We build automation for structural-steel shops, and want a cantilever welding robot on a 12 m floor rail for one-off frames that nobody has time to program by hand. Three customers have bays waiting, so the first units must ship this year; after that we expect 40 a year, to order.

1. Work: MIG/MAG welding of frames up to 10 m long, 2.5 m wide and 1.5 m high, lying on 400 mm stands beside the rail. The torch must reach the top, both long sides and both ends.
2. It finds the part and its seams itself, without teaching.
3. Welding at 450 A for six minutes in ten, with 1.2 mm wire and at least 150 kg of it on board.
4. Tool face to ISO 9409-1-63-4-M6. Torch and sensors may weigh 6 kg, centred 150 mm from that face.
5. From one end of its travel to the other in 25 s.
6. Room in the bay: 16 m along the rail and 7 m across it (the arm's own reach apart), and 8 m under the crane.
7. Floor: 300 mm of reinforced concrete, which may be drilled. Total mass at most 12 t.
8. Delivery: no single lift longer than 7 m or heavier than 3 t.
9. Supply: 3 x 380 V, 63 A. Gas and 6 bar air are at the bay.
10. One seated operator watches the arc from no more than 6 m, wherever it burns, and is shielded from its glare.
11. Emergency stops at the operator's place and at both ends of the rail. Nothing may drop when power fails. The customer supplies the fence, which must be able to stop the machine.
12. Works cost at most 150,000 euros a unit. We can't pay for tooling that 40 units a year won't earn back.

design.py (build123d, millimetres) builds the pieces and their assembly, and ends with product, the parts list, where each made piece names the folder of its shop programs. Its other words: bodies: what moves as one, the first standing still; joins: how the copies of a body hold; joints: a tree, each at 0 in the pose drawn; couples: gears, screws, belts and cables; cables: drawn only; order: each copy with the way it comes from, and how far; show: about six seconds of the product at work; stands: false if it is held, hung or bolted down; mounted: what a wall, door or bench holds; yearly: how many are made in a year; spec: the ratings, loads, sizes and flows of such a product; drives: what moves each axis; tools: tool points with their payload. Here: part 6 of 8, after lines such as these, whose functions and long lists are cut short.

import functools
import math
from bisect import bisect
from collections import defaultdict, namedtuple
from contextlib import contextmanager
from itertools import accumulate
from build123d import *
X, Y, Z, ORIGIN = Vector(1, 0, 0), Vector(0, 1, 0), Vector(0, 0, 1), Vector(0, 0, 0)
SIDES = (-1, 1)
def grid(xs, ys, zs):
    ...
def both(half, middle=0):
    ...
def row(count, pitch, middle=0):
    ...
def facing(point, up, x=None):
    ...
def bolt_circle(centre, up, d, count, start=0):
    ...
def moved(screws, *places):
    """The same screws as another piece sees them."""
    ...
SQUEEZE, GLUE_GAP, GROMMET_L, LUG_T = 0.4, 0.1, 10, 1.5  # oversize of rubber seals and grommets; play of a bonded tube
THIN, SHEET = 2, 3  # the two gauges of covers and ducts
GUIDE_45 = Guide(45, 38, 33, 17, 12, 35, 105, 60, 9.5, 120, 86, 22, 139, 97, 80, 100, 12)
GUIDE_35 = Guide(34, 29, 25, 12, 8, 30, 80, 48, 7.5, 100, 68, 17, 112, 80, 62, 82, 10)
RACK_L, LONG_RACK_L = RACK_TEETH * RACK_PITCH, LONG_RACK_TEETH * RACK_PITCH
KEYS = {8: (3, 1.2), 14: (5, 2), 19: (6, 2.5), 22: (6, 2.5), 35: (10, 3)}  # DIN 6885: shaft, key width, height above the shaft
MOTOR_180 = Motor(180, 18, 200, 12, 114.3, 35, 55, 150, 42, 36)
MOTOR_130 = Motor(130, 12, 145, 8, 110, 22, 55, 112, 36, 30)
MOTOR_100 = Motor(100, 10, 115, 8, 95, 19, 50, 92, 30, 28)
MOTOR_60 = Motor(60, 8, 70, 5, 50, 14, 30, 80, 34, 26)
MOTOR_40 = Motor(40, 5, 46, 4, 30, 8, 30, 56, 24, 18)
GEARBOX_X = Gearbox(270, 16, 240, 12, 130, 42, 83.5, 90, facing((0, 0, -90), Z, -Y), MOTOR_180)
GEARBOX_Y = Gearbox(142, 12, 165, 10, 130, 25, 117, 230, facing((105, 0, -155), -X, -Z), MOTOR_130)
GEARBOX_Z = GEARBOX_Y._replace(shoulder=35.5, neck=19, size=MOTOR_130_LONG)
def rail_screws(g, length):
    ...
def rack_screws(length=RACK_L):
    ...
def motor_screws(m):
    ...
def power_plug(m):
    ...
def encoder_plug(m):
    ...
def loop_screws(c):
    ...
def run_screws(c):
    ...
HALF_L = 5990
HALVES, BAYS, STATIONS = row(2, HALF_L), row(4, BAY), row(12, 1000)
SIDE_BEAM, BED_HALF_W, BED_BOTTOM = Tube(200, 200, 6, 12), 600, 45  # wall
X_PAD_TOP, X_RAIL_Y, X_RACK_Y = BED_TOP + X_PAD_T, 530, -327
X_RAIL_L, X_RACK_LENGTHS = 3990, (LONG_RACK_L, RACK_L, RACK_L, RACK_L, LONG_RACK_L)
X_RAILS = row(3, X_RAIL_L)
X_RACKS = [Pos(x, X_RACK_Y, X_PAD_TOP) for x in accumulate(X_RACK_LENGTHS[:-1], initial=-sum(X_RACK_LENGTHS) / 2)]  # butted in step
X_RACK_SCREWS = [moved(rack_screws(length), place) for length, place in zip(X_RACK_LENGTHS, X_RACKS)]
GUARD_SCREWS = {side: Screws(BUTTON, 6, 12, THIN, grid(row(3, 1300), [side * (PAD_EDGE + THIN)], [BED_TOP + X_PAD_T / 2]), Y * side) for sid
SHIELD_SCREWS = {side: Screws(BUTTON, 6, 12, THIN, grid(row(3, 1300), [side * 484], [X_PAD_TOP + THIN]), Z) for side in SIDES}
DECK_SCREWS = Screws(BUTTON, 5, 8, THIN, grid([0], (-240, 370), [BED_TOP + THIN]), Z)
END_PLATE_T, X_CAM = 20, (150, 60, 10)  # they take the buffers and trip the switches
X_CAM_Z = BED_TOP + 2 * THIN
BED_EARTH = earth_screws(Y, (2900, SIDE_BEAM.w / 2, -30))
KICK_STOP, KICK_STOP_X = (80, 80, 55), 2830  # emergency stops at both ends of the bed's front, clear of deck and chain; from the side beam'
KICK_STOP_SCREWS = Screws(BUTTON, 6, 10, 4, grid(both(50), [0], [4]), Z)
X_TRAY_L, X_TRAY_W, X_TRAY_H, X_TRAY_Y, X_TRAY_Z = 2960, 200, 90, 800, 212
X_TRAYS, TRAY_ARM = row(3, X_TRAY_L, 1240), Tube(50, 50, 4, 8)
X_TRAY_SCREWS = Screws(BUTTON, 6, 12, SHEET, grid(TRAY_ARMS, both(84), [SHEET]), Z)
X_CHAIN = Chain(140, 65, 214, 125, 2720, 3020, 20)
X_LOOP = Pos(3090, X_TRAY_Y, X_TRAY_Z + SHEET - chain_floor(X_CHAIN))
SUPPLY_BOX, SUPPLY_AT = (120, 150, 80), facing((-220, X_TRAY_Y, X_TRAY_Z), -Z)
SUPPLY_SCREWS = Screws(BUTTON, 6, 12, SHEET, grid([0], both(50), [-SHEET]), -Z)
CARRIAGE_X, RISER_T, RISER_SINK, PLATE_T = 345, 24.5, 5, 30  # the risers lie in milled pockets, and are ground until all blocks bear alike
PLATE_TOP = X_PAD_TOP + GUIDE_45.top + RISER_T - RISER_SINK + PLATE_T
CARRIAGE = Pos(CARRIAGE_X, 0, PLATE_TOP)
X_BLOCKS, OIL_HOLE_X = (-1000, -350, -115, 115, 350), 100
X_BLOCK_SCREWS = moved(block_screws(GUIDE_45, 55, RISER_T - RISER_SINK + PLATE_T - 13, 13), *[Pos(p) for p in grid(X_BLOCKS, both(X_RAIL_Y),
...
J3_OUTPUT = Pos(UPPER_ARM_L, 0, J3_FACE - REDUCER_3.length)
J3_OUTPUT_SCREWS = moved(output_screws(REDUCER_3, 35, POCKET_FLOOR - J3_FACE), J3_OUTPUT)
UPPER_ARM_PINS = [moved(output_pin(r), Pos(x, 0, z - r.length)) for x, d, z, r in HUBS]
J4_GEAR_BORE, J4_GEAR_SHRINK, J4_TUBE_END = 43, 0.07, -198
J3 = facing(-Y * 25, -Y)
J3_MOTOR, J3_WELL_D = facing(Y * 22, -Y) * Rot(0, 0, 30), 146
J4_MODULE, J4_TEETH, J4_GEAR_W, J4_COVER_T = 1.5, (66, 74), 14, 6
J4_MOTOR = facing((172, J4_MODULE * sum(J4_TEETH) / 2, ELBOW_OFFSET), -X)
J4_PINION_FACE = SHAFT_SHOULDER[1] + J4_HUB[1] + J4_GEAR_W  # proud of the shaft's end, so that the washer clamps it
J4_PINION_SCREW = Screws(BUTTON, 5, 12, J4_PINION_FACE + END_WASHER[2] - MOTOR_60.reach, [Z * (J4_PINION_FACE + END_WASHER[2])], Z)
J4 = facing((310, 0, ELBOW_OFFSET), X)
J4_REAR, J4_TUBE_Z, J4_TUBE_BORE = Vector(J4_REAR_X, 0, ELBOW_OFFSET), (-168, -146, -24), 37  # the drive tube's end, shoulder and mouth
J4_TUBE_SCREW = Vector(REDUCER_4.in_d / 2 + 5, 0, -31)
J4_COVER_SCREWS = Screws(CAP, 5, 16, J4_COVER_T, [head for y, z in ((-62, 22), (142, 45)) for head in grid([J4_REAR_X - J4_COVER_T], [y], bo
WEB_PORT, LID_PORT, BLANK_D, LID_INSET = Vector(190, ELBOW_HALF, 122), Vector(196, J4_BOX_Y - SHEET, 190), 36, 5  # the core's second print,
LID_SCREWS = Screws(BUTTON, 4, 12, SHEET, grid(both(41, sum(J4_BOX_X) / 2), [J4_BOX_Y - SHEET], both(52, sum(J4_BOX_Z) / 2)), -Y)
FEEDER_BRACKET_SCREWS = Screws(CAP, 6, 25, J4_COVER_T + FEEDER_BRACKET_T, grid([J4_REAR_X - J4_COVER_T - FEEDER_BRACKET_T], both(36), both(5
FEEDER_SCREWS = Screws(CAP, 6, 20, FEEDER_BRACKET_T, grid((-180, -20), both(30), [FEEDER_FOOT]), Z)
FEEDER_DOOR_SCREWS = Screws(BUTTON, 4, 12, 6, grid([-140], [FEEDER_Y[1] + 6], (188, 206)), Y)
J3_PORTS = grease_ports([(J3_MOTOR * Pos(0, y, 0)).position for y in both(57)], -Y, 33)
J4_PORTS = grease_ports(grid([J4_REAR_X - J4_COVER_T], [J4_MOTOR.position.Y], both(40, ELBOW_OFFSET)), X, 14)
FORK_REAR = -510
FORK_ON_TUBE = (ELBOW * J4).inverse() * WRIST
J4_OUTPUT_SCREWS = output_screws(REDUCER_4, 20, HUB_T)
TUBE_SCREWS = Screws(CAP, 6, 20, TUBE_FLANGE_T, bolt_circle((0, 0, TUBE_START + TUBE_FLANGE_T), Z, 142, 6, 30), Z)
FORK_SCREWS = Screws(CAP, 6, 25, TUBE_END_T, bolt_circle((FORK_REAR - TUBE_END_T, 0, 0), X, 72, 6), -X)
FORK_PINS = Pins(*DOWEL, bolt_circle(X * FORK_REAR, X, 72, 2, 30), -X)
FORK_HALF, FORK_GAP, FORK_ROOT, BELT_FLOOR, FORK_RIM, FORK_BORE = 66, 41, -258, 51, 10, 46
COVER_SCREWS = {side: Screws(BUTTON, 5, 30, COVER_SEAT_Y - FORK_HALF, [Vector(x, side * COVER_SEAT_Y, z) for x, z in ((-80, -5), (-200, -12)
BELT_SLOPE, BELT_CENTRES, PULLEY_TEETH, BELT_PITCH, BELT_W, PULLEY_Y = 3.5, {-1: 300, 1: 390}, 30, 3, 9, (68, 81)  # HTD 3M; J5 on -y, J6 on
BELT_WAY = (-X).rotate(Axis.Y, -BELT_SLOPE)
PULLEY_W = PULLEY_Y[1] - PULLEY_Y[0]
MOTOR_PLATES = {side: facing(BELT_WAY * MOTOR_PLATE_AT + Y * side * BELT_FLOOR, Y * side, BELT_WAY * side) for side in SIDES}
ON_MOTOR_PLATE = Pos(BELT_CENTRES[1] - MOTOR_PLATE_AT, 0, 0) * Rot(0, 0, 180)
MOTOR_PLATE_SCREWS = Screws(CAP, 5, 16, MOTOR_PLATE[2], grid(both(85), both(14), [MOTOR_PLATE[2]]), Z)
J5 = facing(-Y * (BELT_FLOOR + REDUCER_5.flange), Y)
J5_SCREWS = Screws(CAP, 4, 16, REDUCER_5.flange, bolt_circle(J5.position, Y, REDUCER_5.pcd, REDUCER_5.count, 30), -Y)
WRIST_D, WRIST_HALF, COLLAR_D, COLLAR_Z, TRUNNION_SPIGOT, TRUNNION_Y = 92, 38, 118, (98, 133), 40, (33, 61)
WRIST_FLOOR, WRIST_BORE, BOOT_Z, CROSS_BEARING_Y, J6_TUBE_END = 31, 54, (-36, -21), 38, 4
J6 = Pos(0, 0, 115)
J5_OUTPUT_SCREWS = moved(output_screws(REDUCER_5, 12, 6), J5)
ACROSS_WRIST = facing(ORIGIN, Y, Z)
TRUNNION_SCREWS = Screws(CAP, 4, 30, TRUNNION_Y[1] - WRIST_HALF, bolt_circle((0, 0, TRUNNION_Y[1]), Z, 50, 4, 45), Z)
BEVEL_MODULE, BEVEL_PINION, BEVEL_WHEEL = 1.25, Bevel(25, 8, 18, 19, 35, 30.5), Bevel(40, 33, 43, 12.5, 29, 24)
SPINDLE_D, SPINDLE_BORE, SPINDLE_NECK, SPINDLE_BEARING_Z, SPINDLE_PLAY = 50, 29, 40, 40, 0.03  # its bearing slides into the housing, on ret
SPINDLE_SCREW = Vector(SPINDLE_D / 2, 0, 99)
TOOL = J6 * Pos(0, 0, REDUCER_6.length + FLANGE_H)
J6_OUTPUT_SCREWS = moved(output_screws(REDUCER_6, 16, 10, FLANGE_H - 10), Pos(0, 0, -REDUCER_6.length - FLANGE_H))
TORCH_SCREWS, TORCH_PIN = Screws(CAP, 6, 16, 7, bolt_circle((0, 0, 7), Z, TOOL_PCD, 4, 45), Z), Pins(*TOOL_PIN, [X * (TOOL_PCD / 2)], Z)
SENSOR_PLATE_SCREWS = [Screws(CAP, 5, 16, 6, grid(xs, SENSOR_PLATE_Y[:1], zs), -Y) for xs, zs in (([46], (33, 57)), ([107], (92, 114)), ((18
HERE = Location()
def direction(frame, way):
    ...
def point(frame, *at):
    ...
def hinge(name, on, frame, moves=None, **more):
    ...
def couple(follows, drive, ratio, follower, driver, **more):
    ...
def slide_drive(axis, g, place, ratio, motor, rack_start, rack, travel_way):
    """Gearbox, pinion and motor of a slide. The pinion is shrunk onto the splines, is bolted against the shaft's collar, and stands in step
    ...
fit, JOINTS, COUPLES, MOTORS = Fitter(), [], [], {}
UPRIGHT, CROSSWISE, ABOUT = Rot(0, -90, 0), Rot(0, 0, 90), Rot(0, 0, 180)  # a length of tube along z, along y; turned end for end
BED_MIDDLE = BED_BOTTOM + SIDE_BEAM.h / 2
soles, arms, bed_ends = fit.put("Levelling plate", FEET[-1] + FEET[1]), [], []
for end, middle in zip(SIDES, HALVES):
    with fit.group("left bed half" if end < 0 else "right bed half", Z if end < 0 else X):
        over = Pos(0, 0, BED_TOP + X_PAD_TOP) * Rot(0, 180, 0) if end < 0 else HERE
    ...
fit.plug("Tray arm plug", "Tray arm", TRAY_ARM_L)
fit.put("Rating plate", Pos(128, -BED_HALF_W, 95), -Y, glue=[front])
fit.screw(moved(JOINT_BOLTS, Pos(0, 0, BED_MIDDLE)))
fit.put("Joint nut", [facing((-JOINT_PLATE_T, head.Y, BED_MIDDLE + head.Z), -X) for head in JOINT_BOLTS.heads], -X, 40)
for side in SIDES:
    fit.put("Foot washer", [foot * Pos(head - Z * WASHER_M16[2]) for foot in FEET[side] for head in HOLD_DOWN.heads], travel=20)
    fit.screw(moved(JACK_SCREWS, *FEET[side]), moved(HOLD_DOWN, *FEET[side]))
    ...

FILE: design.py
x_racks = [fit.put("Rack" if length == RACK_L else "Long rack", place)[0] for length, place in zip(X_RACK_LENGTHS, X_RACKS)]
fit.screw(*X_RACK_SCREWS)
IN_BAYS = [Pos(x, 0, 0) for x in BAYS]
fit.put("Deck sheet", IN_BAYS)
fit.screw(moved(DECK_SCREWS, *[Pos(x, 0, 0) for x in STATIONS]))
fit.put("X cam", [Pos(x, X_SWITCH_Y, X_CAM_Z) for x in both(HALF_L - X_CAM[0] / 2)], weld=bed_ends)
for side, shield in zip(SIDES, ("Rack shield", "Rail shield")):
    fit.put(shield, IN_BAYS)
    fit.screw(moved(SHIELD_SCREWS[side], *IN_BAYS))
for x in X_RAILS:
    if x == X_RAILS[-1]:  # the blocks go on before the last pair of rails
        for along in X_BLOCKS:
            fit.put("Guide block 45", [CARRIAGE * Pos(along, y, X_PAD_TOP - PLATE_TOP) for y in both(X_RAIL_Y)], X, X_RAIL_L / 2 - CARRIAGE_X - along + 100, "carriage")
    rails = [Pos(x, y, X_PAD_TOP) for y in both(X_RAIL_Y)]
    fit.put("X rail", rails)
    fit.screw(moved(rail_screws(GUIDE_45, X_RAIL_L), *rails))
trays = [Pos(x, X_TRAY_Y, X_TRAY_Z) for x in X_TRAYS]
fit.rivet_nuts(moved(X_TRAY_SCREWS, *trays), arms)
fit.put("X chain tray", trays)
fit.screw(moved(X_TRAY_SCREWS, *trays))
fit.unit([("X chain run", X_LOOP), ("X chain loop", X_LOOP, "carriage")], Z)
fit.put("Supply box", SUPPLY_AT, Y, 200)
fit.bolt(moved(run_screws(X_CHAIN), X_LOOP))
fit.screw(moved(SUPPLY_SCREWS, SUPPLY_AT))
fit.earth(moved(BED_EARTH, fit.places["Side beam"][1]))
KICK_STOPS = [facing((middle + end * KICK_STOP_X, -BED_HALF_W, BED_MIDDLE), -Y) for end, middle in zip(SIDES, HALVES)]
fit.put("Kick stop", KICK_STOPS, -Y)
fit.screw(moved(KICK_STOP_SCREWS, *KICK_STOPS))

# ---- Carriage and column
fit.on("carriage", CARRIAGE)
fit.put("Riser", [Pos(seat.floor - Z * RISER_T) for seat in RISER_SEATS])
with fit.group("carriage", Z):
    plate = fit.put("Carriage plate")
    strikers = fit.put("Striker", [Pos(x, 0, -PLATE_T) for x in STRIKERS], -Z, weld=plate)
    for side, x, switch, striker in zip(SIDES, STRIKERS, X_SWITCHES, strikers):
        fit.put("Switch bracket", facing(switch, Z, -X * side), -Z, weld=[striker])
        fit.put("Limit switch", Pos(switch))
        fit.put("Large buffer", [facing(spot + Vector(x + side * STRIKER[0] / 2, 0, -PLATE_T), X * side) for spot in X_BUFFERS], X * side, 30)
    fit.pin(COLUMN_PINS, plate)
fit.screw(X_BLOCK_SCREWS)
fit.put("Drive disc", Pos(X_DRIVE_AT))
fit.screw(moved(DRIVE_DISC_SCREWS, Pos(X_DRIVE_AT)))
JOINTS.append({"name": "X", "type": "slide", "on": "bed", "moves": "carriage", "at": CARRIAGE.position, "axis": X, "range": [-5005, 5095]})  # 10 short of switch and buffers, which stop carriage and rotor from full speed unbraked
slide_drive("X", GEARBOX_X, X_DRIVE, 28, "Servo 5500", X_RACKS[0], x_racks[2], X)
fit.pin(moved(DRIVE_DISC_PINS, Pos(X_DRIVE_AT)), plate)
with fit.group("column", Z):
    flange = fit.put("Column flange")
    back = fit.put("Column rear wall", weld=flange)
    left = fit.put("Column left wall", Pos(WALL / 2 - COLUMN_HALF, 0, 0), -X, weld=flange + back)
    fit.put("Column diaphragm", [Pos(0, 0, z) for z in COLUMN_RIBS], X, weld=(back + left) * len(COLUMN_RIBS))
    right = fit.put("Column right wall", Pos(COLUMN_HALF - WALL / 2, 0, 0), X, weld=flange + back)
    front_wall = fit.put("Column front wall", way=-Y, weld=flange + left + right)
    column_head = fit.put("Column head", Pos(0, 0, HEAD_Z + HEAD_T), weld=left + right + back)
    for side, wall in zip(SIDES, (left, right)):
        fit.put("Foot gusset", [Pos(side * COLUMN_HALF, y, FLANGE_T) * Rot(0, 0, 90 - 90 * side) for y in FOOT_GUSSETS[side]], X * side, weld=(wall + flange) * len(FOOT_GUSSETS[side]))
    fit.put("Chain arm", Pos(CHAIN_ARM_AT), Y, weld=back)
    brackets = fit.put("Shelf bracket", [Pos(COLUMN_HALF, y, FLANGE_T) for y in SHELF_RUNS], X, weld=(right + flange) * 2)
    fit.on("carriage", CARRIAGE * SHELF)
    runs = fit.put("Shelf bearer", [Pos(0, y, -SHEET - SHELF_TUBE.h / 2) for y in SHELF_RUNS], weld=[brackets[0], *right, brackets[1], *right])
    fit.put("Shelf tie", [Pos(x, SHELF_RUNS[0] + SHELF_TUBE.w / 2, -SHEET - SHELF_TUBE.h / 2) * CROSSWISE for x in SHELF_TIES], weld=runs * len(SHELF_TIES))
    shelf = fit.put("Shelf sheet", weld=runs)
    legs = fit.put("Stand leg", [Pos(p) * UPRIGHT for p in grid(STAND_X, SHELF_RUNS, [0])], weld=shelf)
    bars = fit.put("Stand bar", [Pos(STAND_X[0] + FRAME.w / 2, y, STAND_H - FRAME.h / 2) for y in SHELF_RUNS], weld=[legs[0], legs[2], legs[1], legs[3]])
    for z in (STAND_H - FRAME.h / 2, 90):
        for side, x, pair in zip(SIDES, STAND_X, (legs[:2], legs[2:])):
            fit.put("Stand bar", Pos(x, SHELF_RUNS[0] + FRAME.w / 2, z) * CROSSWISE, X * side, weld=pair)
    fit.put("Stand top", weld=bars)
fit.on("carriage", CARRIAGE)
fit.screw(COLUMN_BOLTS)
fit.pin(moved(SEAT_PINS, Pos(0, 0, HEAD_Z + HEAD_T)), column_head)
fit.bolt(moved(loop_screws(X_CHAIN), CARRIAGE.inverse() * X_LOOP))
fit.earth(COLUMN_EARTH)
for port in ((CABLE_PORT_D, MAINS_PORT, Y, back), (SIDE_PORT_D, SIDE_PORT, X, right), (SMALL_PORT_D, DECK_PORT, -X, left), (LEAD_PORT_D, CLEANER_PORT, -Y, front_wall)):
    fit.grommet(*port)
fit.put("Lubrication pump", Pos(PUMP_AT))
with fit.group("torch cleaner", -Y, 60):
    fit.put("Cleaner shelf", Pos(CLEANER_AT))
    fit.put("Torch cleaner", Pos(CLEANER_AT))
    fit.screw(moved(CLEANER_SCREWS, Pos(CLEANER_AT)))
fit.screw(moved(PUMP_SCREWS, Pos(PUMP_AT)), moved(CLEANER_SHELF_SCREWS, Pos(CLEANER_AT)), singly=True)
fit.on("bed", HERE)
for side, guard in zip(SIDES, ("Front guard", "Rear guard")):
    guards = fit.put(guard, IN_BAYS, Z, 200)
    fit.screw(moved(GUARD_SCREWS[side], *IN_BAYS), singly=True)
    if side < 0:
        fit.put("Edge trim", IN_BAYS, glue=guards)

# ---- Equipment on the shelf
fit.on("carriage", CARRIAGE * SHELF)
fit.plug("Shelf plug", "Shelf bearer", SHELF_L)
back_wall = Pos(CABINET_AT + Y * (CABINET[1] / 2 - 2))
drives = [("Servo drive", back_wall * Pos(p)) for p in grid(row(5, 92), [0], [820]) + grid(row(4, 92), [0], [570])]
fit.unit([("Controller cabinet", Pos(CABINET_AT)), ("Control rack", back_wall * Pos(0, 0, 260)), *drives], Z)
fit.put("Transformer", Pos(TRANSFORMER_AT), -Y, 600)
brow = (Vector(0, *SOURCE_SIDE[3][:2]) - Vector(0, *SOURCE_SIDE[4])).normalized()
fit.unit([("Power source", Pos(SOURCE_AT)), *[("Power source side", Pos(SOURCE_AT + X * x)) for x in both(SOURCE_W / 2 + 1)],
          ("Power source panel", facing(SOURCE_AT + Vector(0, *SOURCE_SIDE[4]) + brow * 75, X.cross(brow)))], Z)
fit.put("Emergency stop", facing(CABINET_AT + CABINET_STOP, -Y), -Y)
fit.bolt(moved(CABINET_SCREWS, Pos(CABINET_AT)))
fit.screw(moved(TRANSFORMER_SCREWS, Pos(TRANSFORMER_AT)), moved(SOURCE_SCREWS, Pos(SOURCE_AT)))

# ---- Operator's deck, console and wire drum
fit.on("carriage", CARRIAGE * OPERATOR)
with fit.group("operator's deck", Z):
    bearers = fit.put("Deck bearer", BEARERS)
    joists = fit.put("Deck joist", [Pos(x, 0, BEARER.h + FRAME.h / 2) * CROSSWISE for x in POST_X], weld=bearers * 2)
    fit.put("Deck cross bar", [Pos(0, y, BEARER.h + FRAME.h / 2) for y in (*POST_Y, *LEG_Y, FLOOR_Y[1] - FRAME.w / 2)], weld=joists * 5)
    floor = fit.put("Deck floor", CONSOLE, weld=joists)
    posts, table_legs = (fit.put(name, [Pos(x, y, FLOOR_Z) * UPRIGHT for x in POST_X], weld=floor) for name, y in zip(("Deck post", "Table leg"), POST_Y))
    table_z = FLOOR_Z + POST_H - FRAME.h / 2
    side_bars = fit.put("Deck side bar", [Pos(x, 0, table_z) * CROSSWISE for x in POST_X], weld=[posts[0], table_legs[0], posts[1], table_legs[1]])
    end_bars = fit.put("Deck cross bar", [Pos(0, y, table_z) for y in (POST_Y[0], TABLE_REAR - FRAME.w / 2)], weld=posts + side_bars)
    fit.put("Table top", CONSOLE, weld=side_bars + end_bars)
    stool_legs = fit.put("Stool leg", [Pos(p) * UPRIGHT for p in grid(LEG_X, LEG_Y, [FLOOR_Z])], weld=floor)
    for z in (RUNG_Z, LEG_H - RAILING.h / 2):
        short_rungs = fit.put("Short stool rung", [Pos(x, 0, FLOOR_Z + z) * CROSSWISE for x in LEG_X], weld=stool_legs)
        long_rungs = fit.put("Long stool rung", [Pos(0, y, FLOOR_Z + z) for y in LEG_Y], weld=stool_legs[::2] + stool_legs[1::2])
    fit.put("Stool seat", CONSOLE, weld=short_rungs + long_rungs)
    stakes = fit.put("Railing post", [Pos(x, RAILING_Y, FLOOR_Z) * UPRIGHT for x in row(3, DECK_HALF - RAILING.w / 2)], weld=floor)
    fit.put("Railing bar", Pos(0, RAILING_Y, FLOOR_Z + RAILING_H - RAILING.h / 2), weld=stakes)
    sill = fit.put("Screen bar", Pos(0, SCREEN_Y, SCREEN_Z[0] + SCREEN_BAR.h / 2), -Y, weld=posts)
    stiles, side_posts = (fit.put(name, [Pos(side * (DECK_HALF - SCREEN_BAR.w / 2), y, z) * Rot(0, 0, 90 - 90 * side) * UPRIGHT for side in SIDES], weld=under)
                          for name, y, z, under in (("Screen stile", SCREEN_Y, SCREEN_Z[0] + SCREEN_BAR.h, sill), ("Side screen post", SIDE_PANE_Y[1], FLOOR_Z, floor)))
    lintel = fit.put("Screen bar", Pos(0, SCREEN_Y, SCREEN_Z[1] - SCREEN_BAR.h / 2), weld=stiles)
    fit.put("Side screen bar", [Pos(x, 0, SCREEN_Z[1] - SCREEN_BAR.h / 2) * CROSSWISE for x in both(DECK_HALF - SCREEN_BAR.w / 2)], weld=[lintel[0], side_posts[0], lintel[0], side_posts[1]])
fit.screw(moved(BEARER_BOLTS, *BEARERS))
fit.plug("Bearer plug", "Deck bearer", *BEARER_X)
fit.plug("Frame plug", "Deck joist", *FLOOR_Y)
fit.plug("Frame plug", "Deck side bar", TABLE_REAR)
fit.plug("Railing plug", "Railing bar", *both(DECK_HALF))
fit.plug("Screen plug", "Screen bar", *both(DECK_HALF))
fit.plug("Screen plug", "Side screen bar", SIDE_BAR_END)
fit.rivet_nuts(moved(PANE_SCREWS, PANE), (sill + lintel) * 3)
fit.put("Arc screen", PANE, -Y)
fit.put("Screen bezel", PANE, -Y)
fit.screw(moved(PANE_SCREWS, PANE))
for side, place, stile, side_post in zip(SIDES, SIDE_PANES, stiles, side_posts):
    fit.rivet_nuts(moved(SIDE_PANE_SCREWS, place), [stile, side_post])
    fit.put("Side arc screen", place, X * side)
    fit.screw(moved(SIDE_PANE_SCREWS, place))
fit.on("carriage", CARRIAGE * OPERATOR * CONSOLE)
with fit.group("console", Z, 750):
    trough = fit.put("Console body")
    knee_panel = fit.put("Console knee panel", way=Y, weld=trough)
    panels = [fit.put(f"{name} console side", way=X * side, weld=trough + knee_panel)[0] for side, name in zip(SIDES, ("Left", "Right"))]
    fit.rivet_nuts(DESK_SCREWS, panels)
    fit.grommet(SMALL_PORT_D, CONSOLE_PORT, -Z, trough)
    fit.put("Planning computer", Pos(PC_AT), travel=520)
    fit.screw(moved(UNDER_SCREWS, Pos(PC_AT)))
fit.bolt(CONSOLE_FEET)
with fit.group("desk", Z):
    desk = fit.put("Console desk")
    fit.grommet(LEAD_PORT_D, PENDANT_PORT, Z, desk)
    fit.put("Keyboard", Pos(KEYBOARD_AT))
    fit.screw(moved(UNDER_SCREWS, Pos(KEYBOARD_AT)))
    fit.put("Trackball", Pos(TRACKBALL_AT))
    fit.put("Push button", [Pos(p) for p in DESK_BUTTONS])
    fit.put("Emergency stop", Pos(DESK_STOP))
    fit.put("Button nut", [Pos(p - Z * THIN) for p in (*DESK_BUTTONS, DESK_STOP, TRACKBALL_AT)], -Z)
fit.screw(DESK_SCREWS)
fit.put("Teach pendant", Pos(PENDANT_AT), rests=desk)
fit.on("carriage", CARRIAGE * Pos(DRUM_AT))
fit.put("Drum spacer", [Pos(head.X, head.Y, 0) * UPRIGHT for head in DRUM_SCREWS.heads])
with fit.group("drum stand", Z):
    pan = fit.put("Drum pan")
    fit.put("Drum hoop", Pos(0, 0, sum(DRUM_RING_Z) / 2) * Rot(0, 0, 45), weld=fit.put("Drum stay", [Rot(0, 0, 90 * k) for k in range(4)], weld=pan))
fit.screw(DRUM_SCREWS)
rim = DRUM_FLOOR + DRUM_H
fit.put("Drum hood", Pos(0, 0, rim), rests=fit.put("Wire drum", Pos(0, 0, DRUM_FLOOR), travel=250, rests=pan))
fit.put("Wire booster", Pos(0, 0, rim + HOOD_H))
fit.put("Conduit socket", Pos(0, 0, rim + HOOD_H + BOOSTER_H))

# ---- Beam and counterweight
fit.on("carriage", BEAM)
ON_BEAM, UNDER_BEAM = Pos(0, 0, BEAM_HALF), Pos(0, 0, -BEAM_HALF - HEAD_T)
with fit.group("beam", Z):
    bottom = fit.put("Beam bottom", Pos(0, 0, -BEAM_HALF))
    webs = [fit.put(name, Pos(x, 0, 0), weld=bottom)[0] for name, x in zip(("Beam guide web", "Beam web"), both(BEAM_HALF - WALL / 2))]
    fit.put("Beam diaphragm", [Pos(0, y, 0) for y in BEAM_RIBS], travel=500, weld=webs * len(BEAM_RIBS))
    fit.put("Nose frame", Pos(0, BEAM_Y[0], 0), -Y, weld=webs)
    top = fit.put("Beam top", ON_BEAM, weld=webs)
    seat = fit.put("Beam seat", UNDER_BEAM, -Z, weld=bottom)
    tail = fit.put("Tail flange", Pos(0, BEAM_Y[1], 0), Y, weld=webs + top + bottom)
    for side, web in zip(SIDES, webs):
        fit.put("Seat gusset", [Pos(side * BEAM_HALF, y, -BEAM_HALF) * Rot(0, 0, 90 - 90 * side) for y in SEAT_GUSSETS], X * side, weld=[web, *seat] * 4)
        fit.put("Tail rib", [Pos(side * BEAM_HALF, BEAM_Y[1], z) * Rot(0, 90 - 90 * side, 0) for z in TAIL_RIBS], X * side, weld=[web, *tail] * 3)
    fit.put("Y end post", [Pos(0, y, 0) for y in Y_POSTS], -X, weld=webs[:1])
    fit.put("Switch bracket", [Pos(switch) * ABOUT for switch in Y_SWITCHES], -X, weld=webs[:1])
    upper_pad = fit.put("Upper y pad", way=-X, weld=webs[:1])
    lower_pad = fit.put("Lower y pad", way=-X, weld=webs[:1])
    fit.pin(UPPER_Y_DATUM, upper_pad)
    fit.pin(LOWER_Y_DATUM, lower_pad)
fit.screw(moved(SEAT_BOLTS, UNDER_BEAM))
fit.on("carriage", BEAM * WEIGHT)
with fit.group("counterweight", Y):
    floor = fit.put("Counterweight floor", Pos(0, 0, WEIGHT_Z[0]))
    under = floor
    for layer in range(2):
        under = fit.put("Counterweight slab", Pos(20 * layer - 10, WEIGHT_DEPTH / 2, WEIGHT_Z[0] + WALL + layer * BALLAST[2]), weld=under)
    faces = fit.put("Counterweight front", way=-Y, weld=floor) + fit.put("Counterweight back", Pos(0, WEIGHT_DEPTH - WALL, 0), Y, weld=floor)
    shell = fit.put("Counterweight shell", travel=800, weld=faces + floor)
    for side in SIDES:
        fit.put("Lifting lug", [Pos(side * p.X, p.Y, p.Z) * Rot(0, 0, 90 - 90 * side) for p in LUG_AT], X * side, weld=shell)
fit.on("carriage", BEAM)
fit.screw(moved(TAIL_BOLTS, Pos(0, BEAM_Y[1], 0)), singly=True)
fit.put("Beam end plate", Pos(0, BEAM_Y[0], 0), -Y)

hatches = [Pos(0, y, BEAM_HALF) for y in HATCHES]
fit.put("Round cover", hatches)
y_tray = fit.put("Y chain tray", ON_BEAM)
for screws in TRAY_HOOD_SCREWS:
    fit.rivet_nuts(moved(screws, ON_BEAM), y_tray)
fit.screw(moved(NOSE_SCREWS, Pos(0, BEAM_Y[0], 0)), moved(HATCH_SCREWS, *hatches), moved(Y_TRAY_SCREWS, ON_BEAM))
fit.unit([("Y chain run", Y_LOOP), ("Y chain loop", Y_LOOP, "saddle")], Z)
fit.screw(moved(Y_RUN_SCREWS, ON_BEAM))
fit.put("Tray hood", ON_BEAM)
fit.screw(*[moved(screws, ON_BEAM) for screws in TRAY_HOOD_SCREWS])
with fit.group("outrigger", -X):
    outrigger = fit.put("Outrigger", Pos(OUTRIGGER.position) * ABOUT, -X, weld=fit.put("Outrigger flange", OUTRIGGER))
fit.screw(moved(OUTRIGGER_SCREWS, OUTRIGGER))
fit.plug("Frame plug", "Outrigger", OUTRIGGER_L)
fit.rivet_nuts(moved(BALANCER_STUD, Pos(OUTRIGGER.position) * ABOUT), outrigger)
fit.put("Spring balancer", facing(OUTRIGGER.position - Vector(BALANCER_AT, 0, FRAME.h / 2), -Z, -X), -Z)
for switch in Y_SWITCHES:
    fit.grommet(LEAD_PORT_D, (-BEAM_HALF, switch.Y, 0), -X, webs[:1])
    fit.put("Limit switch", Pos(switch), travel=60)
y_rack, = fit.put("Long rack", Y_RACK_START, -X)
fit.screw(moved(rack_screws(LONG_RACK_L), Y_RACK_START))
for name, rail in zip(("lower Y guide", "upper Y guide"), Y_RAILS):
    blocks, screws = [], moved(rail_screws(GUIDE_35, Y_RAIL_L), rail)
    with fit.group(name, -X):
        fit.put("Y rail", rail)
        for along in Y_BLOCKS[::-1]:
            blocks += fit.put("Guide block 35", rail * Pos(Y_MIDDLE - RAM_Y - along, 0, 0), -Y, Y_RAIL_L / 2, "saddle")
    covered = [head for head in screws.heads if any(abs(head.Y - RAM_Y - along) < GUIDE_35.pitch for along in Y_BLOCKS)]
    fit.screw(screws._replace(heads=[head for head in screws.heads if head not in covered]), screws._replace(heads=covered))
    fit.steps[-1]["aside"] = {copy: Y * (3 * GUIDE_35.pitch) for copy in blocks}  # the blocks are slid off their screws

# ---- Saddle and ram
fit.on("saddle", SADDLE)
JOINTS.append({"name": "Y", "type": "slide", "on": "carriage", "moves": "saddle", "at": point(SADDLE, SADDLE_IN, 0, 0), "axis": Y, "range": [-600, 1800]})
JOINTS.append({"name": "Z", "type": "slide", "on": "saddle", "moves": "ram", "at": point(SADDLE, Z_SEAT, 0, 0), "axis": Z, "range": [-Z_STROKE, 0]})
saddle_plate = fit.put("Saddle plate", way=-X)
fit.screw(Y_BLOCK_SCREWS)
fit.pin(SADDLE_PINS, saddle_plate)
fit.on("carriage", BEAM)
for side, y in zip(SIDES, Y_POSTS):
    fit.put("Small buffer", facing((Y_BUFFER_X, y - side * Y_POST_T / 2, Y_BUFFER_Z), -Y * side), -Y * side, 30)
fit.on("saddle", SADDLE)
fit.put("Long bridge", AT_BRIDGES, -X)
with fit.group("drive plate", -X):
    drive_plate = fit.put("Drive plate")
    fit.put("Switch bracket", facing(Z_SWITCH, X, Z), weld=drive_plate)
    fit.pin(DRIVE_PLATE_PINS, drive_plate)
    fit.pin(STOOL_PINS, drive_plate)
    fit.put("Limit switch", facing(Z_SWITCH, X), X, 60)
    fit.put("Guide block 35", Z_BLOCK_PLACES, -X)
    fit.put("Stop block", SADDLE_STOP, -X)
    fit.screw(Z_BLOCK_SCREWS, moved(STOP_SCREWS, SADDLE_STOP))
    for side in SIDES:
        fit.put("Small buffer", SADDLE_STOP * facing((side * STOP[0] / 2, 0, 24), X * side), Z * side, 30)
fit.screw(moved(LONG_BRIDGE_BOLTS, *AT_BRIDGES))
fit.put("Short bridge", AT_BRIDGES, -X)
with fit.group("saddle cheek", -X):
    fit.put("Saddle cheek")
    fit.put("Cover brush", way=X)
    fit.screw(BRUSH_SCREWS)
fit.screw(moved(SHORT_BRIDGE_BOLTS, *AT_BRIDGES))
fit.on("ram", RAM)
with fit.group("ram", -Z, 2900):
    tube = fit.put("Ram tube")
    adapter = fit.put("Arm adapter", way=-Z, weld=tube)
    fit.put("Ram cap", Pos(0, 0, RAM_TOP + RAM_CAP_T), weld=tube)
    fit.pin(Z_DATUM, fit.put("Z pad", way=X, weld=tube))
    fit.pin(moved(BASE_PINS, INVERTED), adapter)
    fit.put("Z rail", Z_RAILS, X)
    z_rack, = fit.put("Rack", Z_RACK_START, X)
    fit.put("Stop block", RAM_STOPS[0], X)
    fit.screw(moved(rail_screws(GUIDE_35, Z_RAIL_L), *Z_RAILS), moved(rack_screws(), Z_RACK_START), moved(STOP_SCREWS, RAM_STOPS[0]))
    fit.put("Cam washer", [facing(head - X * Z_CAMS.grip, X) for head in Z_CAMS.heads], X)
    fit.put("Lower z cover", way=-Y)
    fit.screw(Z_CAMS, Z_COVER_SCREWS[0])
    fit.grommet(CABLE_PORT_D, RAM_PORT, -Y, tube)
    fit.grommet(CABLE_PORT_D, RAM_OUTLET, Y, tube)
    fit.earth(RAM_EARTH)
fit.put("Stop block", RAM_STOPS[1], X)
fit.screw(moved(STOP_SCREWS, RAM_STOPS[1]))
fit.put("Upper z cover", way=-Y)
ON_RAM = Pos(0, 0, RAM_TOP + RAM_CAP_T)
fit.unit([("Lamp stem", ON_RAM), ("Lamp lens", ON_RAM * Pos(0, 0, LAMP_STEM_H))], Z)
fit.screw(Z_COVER_SCREWS[1], moved(LAMP_SCREWS, ON_RAM))
straps = [Pos(0, 0, z) for z in STRAP_Z]
with fit.group("chain guide", -Y):
    wrap = fit.put("Entry box wrap")
    cheeks = [fit.put("Entry box side", Pos(x, 0, 0), X * side, weld=wrap)[0] for side, x in zip(SIDES, ELBOW_BOX_X)]
    fit.put("Chain guide", weld=cheeks[:1])
    fit.put("Entry box ear", way=-X, weld=cheeks[:1])
    fit.put("Guide bracket", straps, -X)
    fit.screw(moved(STRAP_TIP_SCREWS, *straps))
fit.screw(moved(STRAP_SCREWS, *straps), ENTRY_EAR_SCREWS)
fit.on("saddle", SADDLE)
slide_drive("Y", GEARBOX_Y, Y_DRIVE, 50, "Servo 2000", BEAM * Y_RACK_START, y_rack, Y)
fit.put("Z gearbox stool", way=-X)
with fit.group("Z gearbox plate", -X, 60):
    fit.pin(STOOL_TOP_PINS, fit.put("Z gearbox plate"))
fit.screw(STOOL_BOLTS)
slide_drive("Z", GEARBOX_Z, Z_DRIVE, 50, "Servo 3000", RAM * Z_RACK_START, z_rack, -Z)
with fit.group("hood", -X, 500):
    band = fit.put("Hood band")
    fit.put("Hood face", way=-X, weld=band)
    fit.grommet(SMALL_PORT_D, HOOD_PORT, Z, band)
fit.screw(*HOOD_SCREWS)
with fit.group("chain post", Z):
    post = fit.put("Chain post")
    fit.put("Chain post back", way=-X, weld=post)
    duct = fit.put("Chain duct", way=X, weld=post)
    fit.put("Duct gusset", way=-Z, weld=duct + fit.put("Duct brace", way=-Z, weld=duct))
fit.screw(POST_SCREWS, BRACE_SCREWS)
fit.earth(SADDLE_EARTH)
fit.put("Lead tray", way=X, travel=50)
fit.screw(LEAD_TRAY_SCREWS)
fit.bolt(moved(loop_screws(Y_CHAIN), Pos(0, -RAM_Y, 0) * Y_LOOP))
fit.unit([("Z chain run", Z_LOOP, "ram"), ("Z chain loop", Z_LOOP)], Z, 1500)
fit.bolt(moved(loop_screws(Z_CHAIN), Z_LOOP))
with fit.group("jib", Z):
    corner = Pos(JIB_X - FRAME.w / 2 + 0.5, JIB_Y, JIB_MAST_Z[1] - JIB_BAR.h)
    sleeve = fit.put("Jib sleeve", Pos(JIB_X, JIB_Y, 0) * UPRIGHT, X, weld=fit.put("Jib foot"))
    mast = fit.put("Jib mast", Pos(JIB_X + 0.5, JIB_Y, 0) * UPRIGHT, weld=sleeve)
    boom = fit.put("Jib boom", corner * Pos(0, 0, JIB_BAR.h / 2) * ABOUT, -X, weld=mast)
    fit.put("Jib gusset", corner, -X, weld=mast + boom)
    fit.put("Jib eye", [corner * Pos(x - JIB_REACH, 0, 0) for x in (20, 110)], -Z, weld=boom)
fit.screw(JIB_SCREWS)
fit.plug("Frame plug", "Jib mast", JIB_MAST_Z[1])
fit.plug("Railing plug", "Jib boom", JIB_REACH)
fit.on("ram", SADDLE)
fit.screw(moved(Z_RUN_SCREWS, Z_LOOP))
fit.on("carriage", BEAM)
fit.put("Y guide cover", way=-Y, travel=Y_RAIL_L + 100)
fit.screw(moved(Y_COVER_SCREWS, *[Pos(0, y, 0) for y in Y_POSTS]))

# ---- Arm, built on the floor from the base out and hung under the ram
def reducer(name, place, case, output, driver, way, output_place=None, input_place=None):
    return fit.unit([(f"{name} case", place, case), (f"{name} output", output_place or place, output), (f"{name} input", input_place or place, driver)], way, 100)


def bearing(name, place, inner, way, shaft):
    rings = fit.unit([(f"Bearing {name} inner", place, inner), (f"Bearing {name} outer", place)], way, 70)
    fit.join(rings[0], shaft[0], "press")
    return rings[1]


def pulley_on(shaft, place, body):
    pulley, = fit.put("Timing pulley", place, place.z_axis.direction, 30, body, press=[shaft])
    fit.set_screw(4, place * Pos(0, 0, PULLEY_W / 2) * CROSSWISE, 4, body)
    return pulley


def bevel_on(shaft, name, b, place, body):
    gear, = fit.put(name, place, -Z, 30, body, press=shaft)
    fit.set_screw(4, place * Pos(0, 0, b.screw), b.bore / 2, body)
    return gear


def keyed_like(place, motor):
    return facing(place.position, place.z_axis.direction, motor.x_axis.direction)


fit.on("turret", TURRET)

with fit.group("arm", Z):
    turret = fit.put("Turret")
    with fit.group("J1 reducer", -Z, 80):
        _, j1_out, j1_in = reducer("J1 reducer", J1, "turret", "ram", "J1 input", Z)
        j1_gear, = fit.put("J1 centre gear", Pos(0, 0, sum(J1_GEAR_Z) / 2), Z, 40, "J1 input", press=[j1_in])
    fit.screw(moved(case_screws(REDUCER_1), J1))
    fit.on("ram", ARM)
    with fit.group("arm base", -Z, 150):
        base = fit.put("Arm base")
        fit.put("Base seal", Pos(J1_SEAL_SEAT.floor), travel=20, press=base)
    fit.screw(J1_OUTPUT_SCREWS)
    fit.on("ram", ARM * BOX)
    box_back = fit.put("Connector box back")
    fit.screw(BOX_BACK_SCREWS)
    fit.grommet(SMALL_PORT_D, BOX_PORT, Z, box_back)
    fit.put("Board standoff", [Pos(head) for head in STANDOFF_STUDS.heads], travel=20)
    fit.put("Brake board", Pos(BOARD_AT + Z * STANDOFF_H))
    fit.screw(moved(BOARD_SCREWS, Pos(BOARD_AT + Z * STANDOFF_H)))
    with fit.group("connector box", Z):
        fit.put("Connector box")
        fit.put("Circular socket", [Pos(p) for p in BOX_SOCKETS])
        fit.put("Socket nut", [Pos(p - Z * THIN) for p in BOX_SOCKETS], -Z)
    fit.screw(*BOX_SCREWS)

    fit.on("turret", TURRET)
    cable_tube = fit.put("J1 cable tube", UPRIGHT, glue=turret)
    for side, z in zip(SIDES, J1_TUBE_Z):
        fit.put("Turret grommet", facing(Z * z, -Z * side), Z * side, 20, press=cable_tube)
    with fit.group("J1 motor", Z, 100):
        fit.motor("Servo 2000", J1_MOTOR, "J1", 180 / J1_TEETH[0])
        place = J1_MOTOR * Pos(0, 0, J1_MOTOR.position.Z - sum(J1_GEAR_Z) / 2) * Rot(0, 0, 180 / J1_TEETH[0])
        j1_pinion, = fit.put("J1 pinion", place, -Z, 50, "J1 rotor")
        fit.set_screw(6, place * Pos(J1_SET_SCREW), MOTOR_130.shaft / 2 + KEYS[MOTOR_130.shaft][1], "J1 rotor")
    fit.screw(moved(motor_screws(MOTOR_130), J1_MOTOR))
    fit.put("Shoulder seal", J2 * Pos(0, 0, -30), -Y, press=turret)
    _, j2_out, j2_in = reducer("J2 reducer", J2, "turret", "upper arm", "J2 rotor", -Y, input_place=keyed_like(J2, J2_MOTOR))
    fit.screw(moved(case_screws(REDUCER_2), J2))
    fit.join(fit.motor("Servo 2000", J2_MOTOR, "J2")[1], j2_in, "press")
    fit.screw(moved(motor_screws(MOTOR_130), J2_MOTOR))
    fit.close(J1_PORTS, 2)
    fit.close(J2_PORTS)
    with fit.group("camera", Y):
        post = fit.put("Camera post", Pos(CAMERA_AT.X, CAMERA_AT.Y, 0) * UPRIGHT)
        fit.put("Camera post plate", facing((EAR_X, EAR_Y, 24), -Y), -Y, weld=post)
        fit.put("Camera post plate", Pos(CAMERA_AT), weld=post)
    fit.screw(CAMERA_POST_SCREWS)
    fit.put("Scanning camera", Pos(CAMERA_AT))
    fit.screw(moved(CAMERA_SCREWS, Pos(CAMERA_AT)))
    fit.put("Hose holder", facing(HOLDER_STUD.heads[0], -Y, Z), -Y)

    fit.on("upper arm", UPPER_ARM)
    fit.pin(UPPER_ARM_PINS[0], [j2_out])
    fit.put("Upper arm")
    fit.screw(J2_OUTPUT_SCREWS)

    fit.on("elbow", ELBOW)
    with fit.group("elbow", Y, 30):
        housing = fit.put("Elbow housing")
        fit.put("Elbow seal", J3 * Pos(0, 0, -27), -Y, press=housing)
        _, j3_out, j3_in = reducer("J3 reducer", J3, "elbow", "upper arm", "J3 rotor", -Y, ELBOW.inverse() * UPPER_ARM * J3_OUTPUT, keyed_like(J3, J3_MOTOR))
        fit.screw(moved(case_screws(REDUCER_3), J3))
        fit.join(fit.motor("Servo 1000", J3_MOTOR, "J3")[1], j3_in, "press")
        fit.screw(moved(motor_screws(MOTOR_100), J3_MOTOR))
        fit.close(J3_PORTS)
        fit.motor("Servo 400", J4_MOTOR, "J4")
        fit.screw(moved(motor_screws(MOTOR_60), J4_MOTOR))
        j4_pinion, = fit.put("J4 pinion", J4_MOTOR * Pos(0, 0, J4_PINION_FACE - J4_GEAR_W / 2), -X, 40, "J4 rotor")
        fit.on("J4 rotor", ELBOW * J4_MOTOR)
        fit.put("End washer", Pos(0, 0, J4_PINION_FACE), travel=20)
        fit.screw(J4_PINION_SCREW)
        fit.on("elbow", ELBOW * J4)
        with fit.group("J4 reducer", Z, 190):
            _, j4_out, j4_in = reducer("J4 reducer", HERE, "elbow", "forearm", "J4 input", Z)
            drive_tube = fit.put("J4 drive tube", HERE, -Z, 40, "J4 input", press=[j4_in])
            fit.set_screw(4, Pos(0, 0, J4_TUBE_SCREW.Z), REDUCER_4.in_d / 2, "J4 input")
        fit.screw(case_screws(REDUCER_4))
        fit.join(bearing("6809", Pos(0, 0, J4_TUBE_Z[1] - BEARING_6809[2]), "J4 input", -Z, drive_tube), housing[0], "press")
        j4_gear, = fit.put("J4 gear", Pos(0, 0, J4_TUBE_Z[0] + J4_GEAR_W / 2) * Rot(0, 0, 180 / J4_TEETH[1]), -Z, 40, "J4 input", press=drive_tube)
        fit.on("elbow", ELBOW)
        cover = fit.put("Gear case cover", way=-X)
        fit.put("Gear case seal", facing(J4_REAR - X * J4_COVER_T, X), -X, 20, press=cover)
        fit.screw(J4_COVER_SCREWS)
        fit.close(J4_PORTS)
        lid = fit.put("Elbow lid", way=-Y)
        for port, out, host in ((WEB_PORT, Y, housing), (LID_PORT, -Y, lid)):
            fit.put("Blind grommet", facing(port, out), out, 2 * GROMMET_L, press=host)
        fit.put("Feeder bracket", way=-X)
        fit.screw(LID_SCREWS, FEEDER_BRACKET_SCREWS)
        fit.on("upper arm", UPPER_ARM)
        fit.pin(UPPER_ARM_PINS[1], [j3_out])
    fit.on("upper arm", UPPER_ARM)
    fit.screw(J3_OUTPUT_SCREWS)

    fit.on("forearm", ELBOW * J4)
    with fit.group("forearm hub", Z, 250):
        cable_tube = fit.put("J4 cable tube", UPRIGHT, -Z, 30, glue=fit.put("Forearm hub"))
    fit.put("Harness grommet", Pos(0, 0, J4_TUBE_END), -Z, 20, press=cable_tube)
    fit.screw(J4_OUTPUT_SCREWS)
    with fit.group("forearm", Z, 40):
        fit.on("forearm", WRIST)
        fork = fit.put("Forearm fork")
        fit.pin(FORK_PINS, fork)
        fit.put("Forearm tube", FORK_ON_TUBE.inverse(), -X)
        fit.screw(FORK_SCREWS)
        wrist = fit.put("Wrist housing", way=X, body="wrist")
        _, j5_out, j5_in = reducer("J5 reducer", J5, "forearm", "wrist", "J5 input", -Y)
        fit.screw(J5_SCREWS)
        fit.on("wrist", WRIST)
        fit.screw(J5_OUTPUT_SCREWS)
        fit.on("wrist", WRIST * ACROSS_WRIST)
        with fit.group("trunnion", Z, 80):
            shaft = fit.put("Cross shaft", body="J6 cross shaft")
            first = bearing("6001", Pos(0, 0, CROSS_BEARING_Y), "J6 cross shaft", Z, shaft)
            trunnion = fit.put("Wrist trunnion", press=[first])
            fit.join(bearing("6001", Pos(0, 0, TRUNNION_Y[1] - BEARING_6001[2]), "J6 cross shaft", Z, shaft), trunnion[0], "press")
            bevel_pinion = bevel_on(shaft, "Bevel pinion", BEVEL_PINION, Rot(0, 0, 180 / BEVEL_PINION.teeth), "J6 cross shaft")
            fit.on("forearm", fit.frame)
            fit.join(bearing("6812", Pos(0, 0, FORK_GAP), "wrist", -Z, trunnion), fork[0], "press")
        fit.on("wrist", fit.frame)
        fit.screw(TRUNNION_SCREWS)
        fit.on("wrist", WRIST)
        with fit.group("spindle", Z):
            _, j6_out, j6_in = reducer("J6 reducer", J6, "wrist", "flange", "J6 input", Z)
            spindle = fit.put("Wrist spindle", HERE, -Z, 30, "J6 input", press=[j6_in])
            fit.set_screw(4, Pos(0, 0, SPINDLE_SCREW.Z), REDUCER_6.in_d / 2, "J6 input")
            fit.join(bearing("6809", Pos(0, 0, SPINDLE_BEARING_Z), "J6 input", -Z, spindle), wrist[0], "glue")
            bevel_wheel = bevel_on(spindle, "Bevel wheel", BEVEL_WHEEL, HERE, "J6 input")
        fit.screw(moved(case_screws(REDUCER_6), J6))
        fit.on("forearm", WRIST)
        for side, axis, driven, hub in ((-1, "J5", "J5 input", j5_in), (1, "J6", "J6 cross shaft", shaft[0])):
            motor = MOTOR_PLATES[side] * ON_MOTOR_PLATE
            with fit.group(f"{axis} motor", Y * side, 150):
                fit.put("Motor plate", MOTOR_PLATES[side])
                rotor = fit.motor("Servo 150", motor, axis)[1]
                fit.screw(moved(motor_screws(MOTOR_40), motor))
                small = pulley_on(rotor, motor * Pos(0, 0, PULLEY_Y[0] - BELT_FLOOR), f"{axis} rotor")
            fit.screw(moved(MOTOR_PLATE_SCREWS, MOTOR_PLATES[side]))
            pulley = pulley_on(hub, facing(Y * side * PULLEY_Y[0], Y * side), driven)
            belt = fit.copy(f"{axis} belt", facing(Y * side * sum(PULLEY_Y) / 2, Y, BELT_WAY))
            fit.steps.append({"put": [belt], "in_place": "wound"})  # an endless belt, laid over the pulleys with the motor slid in
            couple(f"{axis} rotor", driven, 1, small, pulley, belt=belt)
            fit.put(f"{axis} belt cover", way=Y * side)
            fit.screw(COVER_SCREWS[side])
    fit.on("forearm", ELBOW * J4)
    fit.screw(TUBE_SCREWS, singly=True)
    fit.on("flange", WRIST * TOOL)
    with fit.group("tool flange", Z, 170):
        tool_flange = fit.put("Tool flange")
        cable_tube = fit.put("J6 cable tube", UPRIGHT, -Z, 30, glue=tool_flange)
    fit.screw(J6_OUTPUT_SCREWS)
    fit.on("wrist", WRIST)
    fit.put("Wrist grommet", Pos(0, 0, J6_TUBE_END), -Z, 60, "flange", press=cable_tube)
    fit.put("Wrist boot", HERE, -Z, 40, press=wrist)
fit.on("ram", ARM)
fit.screw(BASE_BOLTS, singly=True)
fit.on("ram", RAM)
with fit.group("ram hatch", -X):
    fit.put("Ram hatch", RAM_HATCH)
    fit.put("Hose coupling", RAM_HATCH, X)
    fit.screw(moved(JUNCTION_SCREWS, RAM_HATCH))
fit.screw(moved(RAM_HATCH_SCREWS, RAM_HATCH))

# ---- Welding set on the arm
fit.on("elbow", ELBOW)
fit.unit([("Wire feeder", HERE), ("Feeder door", HERE)], -X, 350)
fit.screw(FEEDER_SCREWS, FEEDER_DOOR_SCREWS)
fit.on("flange", WRIST * TOOL)
fit.pin(TORCH_PIN, tool_flange)
fit.unit([(f"Torch {part}", HERE) for part in ("mount", "body", "nut", "neck")], Z)
fit.screw(TORCH_SCREWS, singly=True)
with fit.group("seam sensor", -Y, 20):
    fit.put("Sensor plate")
    fit.put("Seam sensor", way=Y)
    fit.put("Sensor cable clamp", way=Y)
    fit.screw(*SENSOR_PLATE_SCREWS[1:])
fit.screw(SENSOR_PLATE_SCREWS[0])

# ---- The arm's axes. Ranges count from the pose as drawn: J2 -85..150 from upright, J3 +-80 from square, J5 -130..105 from straight
# With the elbow folded the wrist can reach the ram: the control keeps J2 and J3 out of that zone
hinge("J1", "ram", TURRET, "turret", range=[-175, 175])
hinge("J2", "turret", TURRET * facing(J2.position, Y), "upper arm", range=[LEAN_BACK - 85, LEAN_BACK + 150])
hinge("J3", "upper arm", ELBOW * facing(J3.position, Y), "elbow", range=list(both(80, FOREARM_DIP - LEAN_BACK)))
hinge("J4", "elbow", ELBOW * J4, "forearm", range=[-150, 150])
hinge("J5", "forearm", WRIST * J5, "wrist", range=[90 - 130, 90 + 105])
hinge("J6", "wrist", WRIST * J6, "flange", range=[-220, 220])
hinge("J1 input", "turret", TURRET * J1)
hinge("J4 input", "elbow", ELBOW * J4)
hinge("J5 input", "forearm", WRIST * facing(J5.position, -Y))
hinge("J6 input", "wrist", WRIST * J6)
hinge("J6 cross shaft", "wrist", WRIST * ACROSS_WRIST * Pos(0, 0, CROSS_BEARING_Y))
for axis, carrier in (("J1", "turret"), ("J2", "turret"), ("J3", "elbow"), ("J4", "elbow"), ("J5", "forearm"), ("J6", "forearm")):
    hinge(f"{axis} rotor", carrier, MOTORS[axis][2])
COUPLES, belts = COUPLES[:-2], COUPLES[-2:]
couple("J1 input", "J1", 36.75, j1_in, j1_out, unit=True)
couple("J1 rotor", "J1 input", -J1_TEETH[1] / J1_TEETH[0], j1_pinion, j1_gear)
couple("J2 rotor", "J2", -161, j2_in, j2_out, unit=True)
couple("J3 rotor", "J3", 126, j3_in, j3_out, unit=True)
couple("J4 input", "J4", -50, j4_in, j4_out, unit=True)
couple("J4 rotor", "J4 input", J4_TEETH[1] / J4_TEETH[0], j4_pinion, j4_gear)
couple("J5 input", "J5", 80, j5_in, j5_out, unit=True)
couple("J6 input", "J6", -50, j6_in, j6_out, unit=True)
couple("J6 cross shaft", "J6 input", -BEVEL_WHEEL.teeth / BEVEL_PINION.teeth, bevel_pinion, bevel_wheel)
COUPLES += belts

# axis: rated and peak force or torque, the lesser of motor x ratio x efficiency and the gearing's rating; speed
RATINGS = {"X": (10200, 22000, 500), "Y": (8800, 15000, 150), "Z": (11000, 20000, 150),
           "J1": (890, 2400, 172), "J2": (1225, 3060, 139), "J3": (322, 960, 259), "J4": (50, 140, 294), "J5": (26, 56, 294), "J6": (25, 56, 427)}


# ======== Cables and hoses ========
ARM_AXES = ("J1", "J2", "J3", "J4", "J5", "J6")
LEADS = {"mains": 24, "work return": 22, "welding": 22, "torch": 21, "water out": 12, "water back": 12, "earth": 6, "oil": 4,
         "gas": 6, "air": 8, "liner": 10, "feeder": 6, "source supply": 20, "cabinet supply": 18, "fieldbus": 6,
         "X power": 16, "Y power": 12, "Z power": 12, "arm power": 18, "arm signals": 12, **{f"{axis} encoder": 7 for axis in "XYZ"},
         **{f"{axis} power": d for axis, d in zip(ARM_AXES, (9, 9, 8, 6, 5, 5))}, **{f"{axis} encoder": 4 for axis in ARM_AXES},
         "camera": 5, "sensor": 5, "lamp": 5, "computer": 8, "stop": 6, "button": 4, "pump": 5, "booster": 5, "cleaner": 6, "left switch": 4, "right switch": 4, "front switch": 4, "rear switch": 4, "Z switch": 4, "brakes": 8, "board": 9, "backup": 3, "guard": 9, "pendant": 7}
BEND_R, LEAD_FINISH, CABLES = 60, "light grey plastic", []
WIDE_BENDS = {"liner": 300, "torch": 80}  # they carry the welding wire
Corner = namedtuple("Corner", "body at")


def on(body, frame):
    return lambda *spots: [Corner(body, point(frame, spot)) for spot in spots]


def round_loop(body, frame, c, aside=0):
    """From the lying run round an energy chain's loop."""
    return on(body, frame)(*[Vector(0, aside, c.h / 2 - c.r).rotate(Axis.Y, -turn) for turn in range(0, 181, 15)])


def ring(r, core, *names):
    """Lanes of a round bundle."""
    girth = list(accumulate(LEADS[name] for name in names))
    return {core: ORIGIN, **{name: (X * r).rotate(Axis.Z, 360 * (far - LEADS[name] / 2) / girth[-1]) for name, far in zip(names, girth)}}


def abreast(*names):
    """Lanes side by side."""
    width = list(accumulate(LEADS[name] + 1 for name in names))
    return {name: X * (far - (LEADS[name] + 1 + width[-1]) / 2) for name, far in zip(names, width)}


def loom(legs, lanes):
    """Leads bundled along the same legs, each in its lane. Gives each lead's corners, leg by leg."""
    corners, laid_up = sum(legs, []), {}
    ways = [(b.at - a.at).normalized() for a, b in zip(corners, corners[1:])]
    for name, lane in lanes.items():
        offset, own = direction(facing(ORIGIN, ways[0]), lane), []
        for corner, a, b in zip(corners, ways[:1] + ways, ways + ways[-1:]):
            mitre = (a + b).normalized()
            own.append(Corner(corner.body, corner.at + offset - a * (offset.dot(mitre) / a.dot(mitre))))
            offset -= mitre * (2 * offset.dot(mitre))
        laid_up[name] = [own[end - len(leg):end] for leg, end in zip(legs, accumulate(map(len, legs)))]
    return lambda name, first=0, last=len(legs): sum(laid_up[name][first:last], [])


def cable(name, *legs):
    """Straight runs through the corners, with a bend at each."""
    corners = sum(legs, [])
    runs = [b.at - a.at for a, b in zip(corners, corners[1:])]
    wanted = [0, *(max(WIDE_BENDS.get(name, BEND_R), 3.5 * LEADS[name]) * math.tan(math.radians(a.get_angle(b)) / 2) + 1 for a, b in zip(runs, runs[1:])), 0]
    room = [min(1, (run.length - 1) / (a + b + 0.01)) for run, a, b in zip(runs, wanted, wanted[1:])]
    spots = [[*corners[0], runs[0].normalized()]]
    for k, (body, at) in enumerate(corners[1:-1]):
        spots += [[body, at + run.normalized() * (side * wanted[k + 1] * min(room[k:k + 2])), run.normalized()] for side, run in zip(SIDES, runs[k:k + 2])]
    CABLES.append({"d": LEADS[name], "finish": LEAD_FINISH, "through": [*spots, [*corners[-1], runs[-1].normalized()]]})


def into(place, socket, out, reach=60):
    return place(Vector(socket) + out * reach, socket)

def into_motor(body, lead, size, reach=60):
    axis, kind = lead.split()
    return into(on(body, MOTORS[axis][2]), (power_plug if kind == "power" else encoder_plug)(size), X, reach)


def from_cabinet(socket):
    return into(on("carriage", CARRIAGE * SHELF * Pos(CABINET_AT)), socket, X, 70)[::-1]


def from_source(k):
    return into(on("carriage", CARRIAGE * SHELF * Pos(SOURCE_AT)), SOURCE_SOCKETS[k], Y, 40 + 20 * k)[::-1]


def into_lug(k):
    return into(on(("bed", "carriage", "carriage", "ram", "saddle", "saddle")[k], fit.places["Earth lug"][k]), (22, 0, 3), X, 30)


def servo_leads(*axes):
    return [f"{axis} {kind}" for axis in axes for kind in ("power", "encoder")]


in_bed, in_column, in_beam, in_saddle, in_ram = on("bed", SUPPLY_AT), on("carriage", CARRIAGE), on("carriage", BEAM), on("saddle", SADDLE), on("ram", RAM)
in_console, in_base, in_box, at_junction = on("carriage", CARRIAGE * OPERATOR * CONSOLE), on("ram", ARM), on("ram", ARM * BOX), on("ram", RAM * RAM_HATCH)
in_turret, in_upper_arm, in_elbow, in_fork, at_tool = on("turret", TURRET), on("upper arm", UPPER_ARM), on("elbow", ELBOW), on("forearm", WRIST), on("flange", WRIST * TOOL)
HOSES, ARM_PLUGS = ("water out", "water back", "gas"), ("arm power", "arm signals", "brakes", "feeder", "camera", "sensor")
CHAIN_LANE = 24  # in the Y and Z chains the welding cable and the hoses lie on one side of a separator, all other leads on the other
Y_CHAIN_LOW, Y_CHAIN_HIGH = both(Y_CHAIN.r - Y_CHAIN.h / 2, Y_LOOP.position.Z)
supply = loom([in_bed((SUPPLY_BOX[0] / 2, 0, 35), (110, 0, 35), (240, 0, -42.5)) + round_loop("carriage", X_LOOP, X_CHAIN)
               + in_column((MAINS_PORT.X, X_TRAY_Y, MAINS_PORT.Z), (MAINS_PORT.X, 255, MAINS_PORT.Z), (MAINS_PORT.X, 255, 500)),
               in_column((MAINS_PORT.X, 255, 700), (1040, 255, 700))], abreast("guard", "air", "mains", "work return", "gas"))
deck = loom([in_column((1030, 315, 880), (1030, 315, 612), (200, 315, 612)), in_column((0, 315, 612), (0, DECK_PORT.Y, 400)), in_column((0, DECK_PORT.Y, DECK_PORT.Z), DECK_PORT - X * 150)],
            ring(13, *servo_leads("X"), "computer", "stop", "pendant", "pump", "booster", "cleaner", "left switch", "right switch"))


def to_the_ram(a):
    """The legs up the column, along the beam, through both chains and into the ram, a to the side of the middle."""
    z_chain = Z_LOOP.position + Vector(Z_CHAIN.r - Z_CHAIN.h / 2, a, 0)
    return [in_column((100 + a, 150, 1200)), in_column((100 + a, 150, 2200)) + in_beam((100 + a, 150, 0), (100 + a, -880, 0)),
            in_beam((a, -1900, 0), (a, -2110, 0), (a, -2110, Y_CHAIN_LOW)) + round_loop("saddle", BEAM * Y_LOOP, Y_CHAIN, a) + in_saddle((a, a - 220, Y_CHAIN_HIGH), (-140, a - 220, 592)),
            in_saddle((-265, a - 378, 584), (z_chain.X, z_chain.Y, 584)) + round_loop("saddle", SADDLE * Z_LOOP, Z_CHAIN, -a)[::-1] + in_ram((-62, z_chain.Y, 1620)),
            in_ram(*grid([RAM_PORT.X], (z_chain.Y, a), [RAM_PORT.Z + a])), in_ram((a, 0, 1000), (a, 0, 500))]


trunk = loom([in_column((1100, 315, 880), (1100, 315, 670), (100 - CHAIN_LANE, 315, 670), (100 - CHAIN_LANE, 150, 670)), *to_the_ram(-CHAIN_LANE),
              in_ram((-CHAIN_LANE, 0, RAM_OUTLET.Z), (-CHAIN_LANE, 250, RAM_OUTLET.Z), (-200, 250, 0))],
             ring(15.5, *ARM_PLUGS, "lamp", "Z switch", "earth", *servo_leads("Y", "Z")))
pack = loom([in_column((1150, 400, 900), (1150, 400, 625), (1000, 250, 625), (100 + CHAIN_LANE, 250, 625), (100 + CHAIN_LANE, 150, 760)), *to_the_ram(CHAIN_LANE)], ring(17, "welding", *HOSES))
# The arm's harness lies in a bight along the upper arm, which J2 draws out, and loosely round the J3 motor
harness = loom([in_base((0, 0, 60)) + in_turret((0, 0, 90)),
                in_turret((0, 0, 250)) + in_upper_arm((260, -5, -45), (545, -5, -40), (545, 100, -12), CORE_HOLES[0] + Vector(0, 0, -22), CORE_HOLES[0] + Z * 80, CORE_HOLES[1] + Z * 78, CORE_HOLES[1] - Z * 110),
                in_elbow((-100, 64, -100), (-100, 64, 100), (0, 64, 100))],
               ring(16, *HOSES, *ARM_PLUGS[3:], *servo_leads(*ARM_AXES)))
FOREARM_LANES = {"torch": Z * 3.5, **{lead: Z * 3.5 - (Z * 14.5).rotate(Axis.X, turn) for lead, turn in zip((*servo_leads("J5", "J6"), "sensor"), row(5, 25))}}


def forearm(lead):
    return in_elbow(*[J4_REAR - X * back + FOREARM_LANES[lead] for back in (62, 18)]) + in_fork(X * (FORK_REAR + 30) + FOREARM_LANES[lead])


TRANSFORMER_IN, TRANSFORMER_OUT = SHELF.position.X + TRANSFORMER_AT.X - TRANSFORMER[0] / 2, TRANSFORMER_AT.Y + TRANSFORMER[1] / 2
SWITCHES = dict(zip(("left switch", "right switch", "front switch", "rear switch", "Z switch"), fit.places["Limit switch"]))
signal_socket = dict(zip(("computer", "stop", "pump", "booster", "cleaner", "left switch", "camera", "sensor", "lamp", "guard", "pendant", "brakes"), SIGNAL_SOCKETS))
signal_socket.update({"fieldbus": SIGNAL_SOCKETS[8] + Y * 9, **dict(zip(SWITCHES, bolt_circle(SIGNAL_SOCKETS[5], X, 16, len(SWITCHES))))})
out_of = {lead: from_cabinet(socket) for lead, socket in (*signal_socket.items(), *zip([*servo_leads(*"XYZ"), "arm power", "arm signals"], SERVO_SOCKETS))}

# Supply, and the carriage's own loads
cable("mains", supply("mains"), in_column((TRANSFORMER_IN, 255, 700)))
cable("work return", supply("work return"), in_column((1130, 255, 800), (1130, 450, 900), (1390, 450, 940)), from_source(3)[::-1])
cable("source supply", in_column((1440, TRANSFORMER_OUT, 800), (1440, 460, 800)), from_source(4)[::-1])
cable("cabinet supply", in_column((TRANSFORMER_IN, 140, 760), (SHELF.position.X + CABINET_AT.X + CABINET[0] / 2, 140, 760)))
cable("fieldbus", out_of["fieldbus"], in_column((1100, 385, 1150)), from_source(0)[::-1])
cable("guard", supply("guard"), in_column((1070, 310, 780), (1070, 310, 900)), out_of["guard"][::-1])
for end, place in zip(SIDES, KICK_STOPS):
    gland = Vector(end * SUPPLY_BOX[0] / 2, 66, 63)
    under_bed = in_bed(*[(end * 500, y, z) for y, z in ((180, 63), (180, 190), (1420, 190), (1420, 63))])  # between the feet, to its front
    cable("stop", into(in_bed, gland, X * end, 120)[::-1], under_bed, into(on("bed", place), (-end * KICK_STOP[0] / 2, 4, 20), -X * end))
cable("air", supply("air", 0, 1), into(in_column, CLEANER_PORT + Vector(-3.5, CLEANER_Y[1], 0), Y, 160))
cable("cleaner", out_of["cleaner"], deck("cleaner", 0, 1), in_column((160, 60, 612)), into(in_column, CLEANER_PORT + Vector(4, CLEANER_Y[1], 0), Y, 160))
for lead in servo_leads("X"):
    cable(lead, out_of[lead], deck(lead), into_motor("carriage", lead, MOTOR_180, 75))
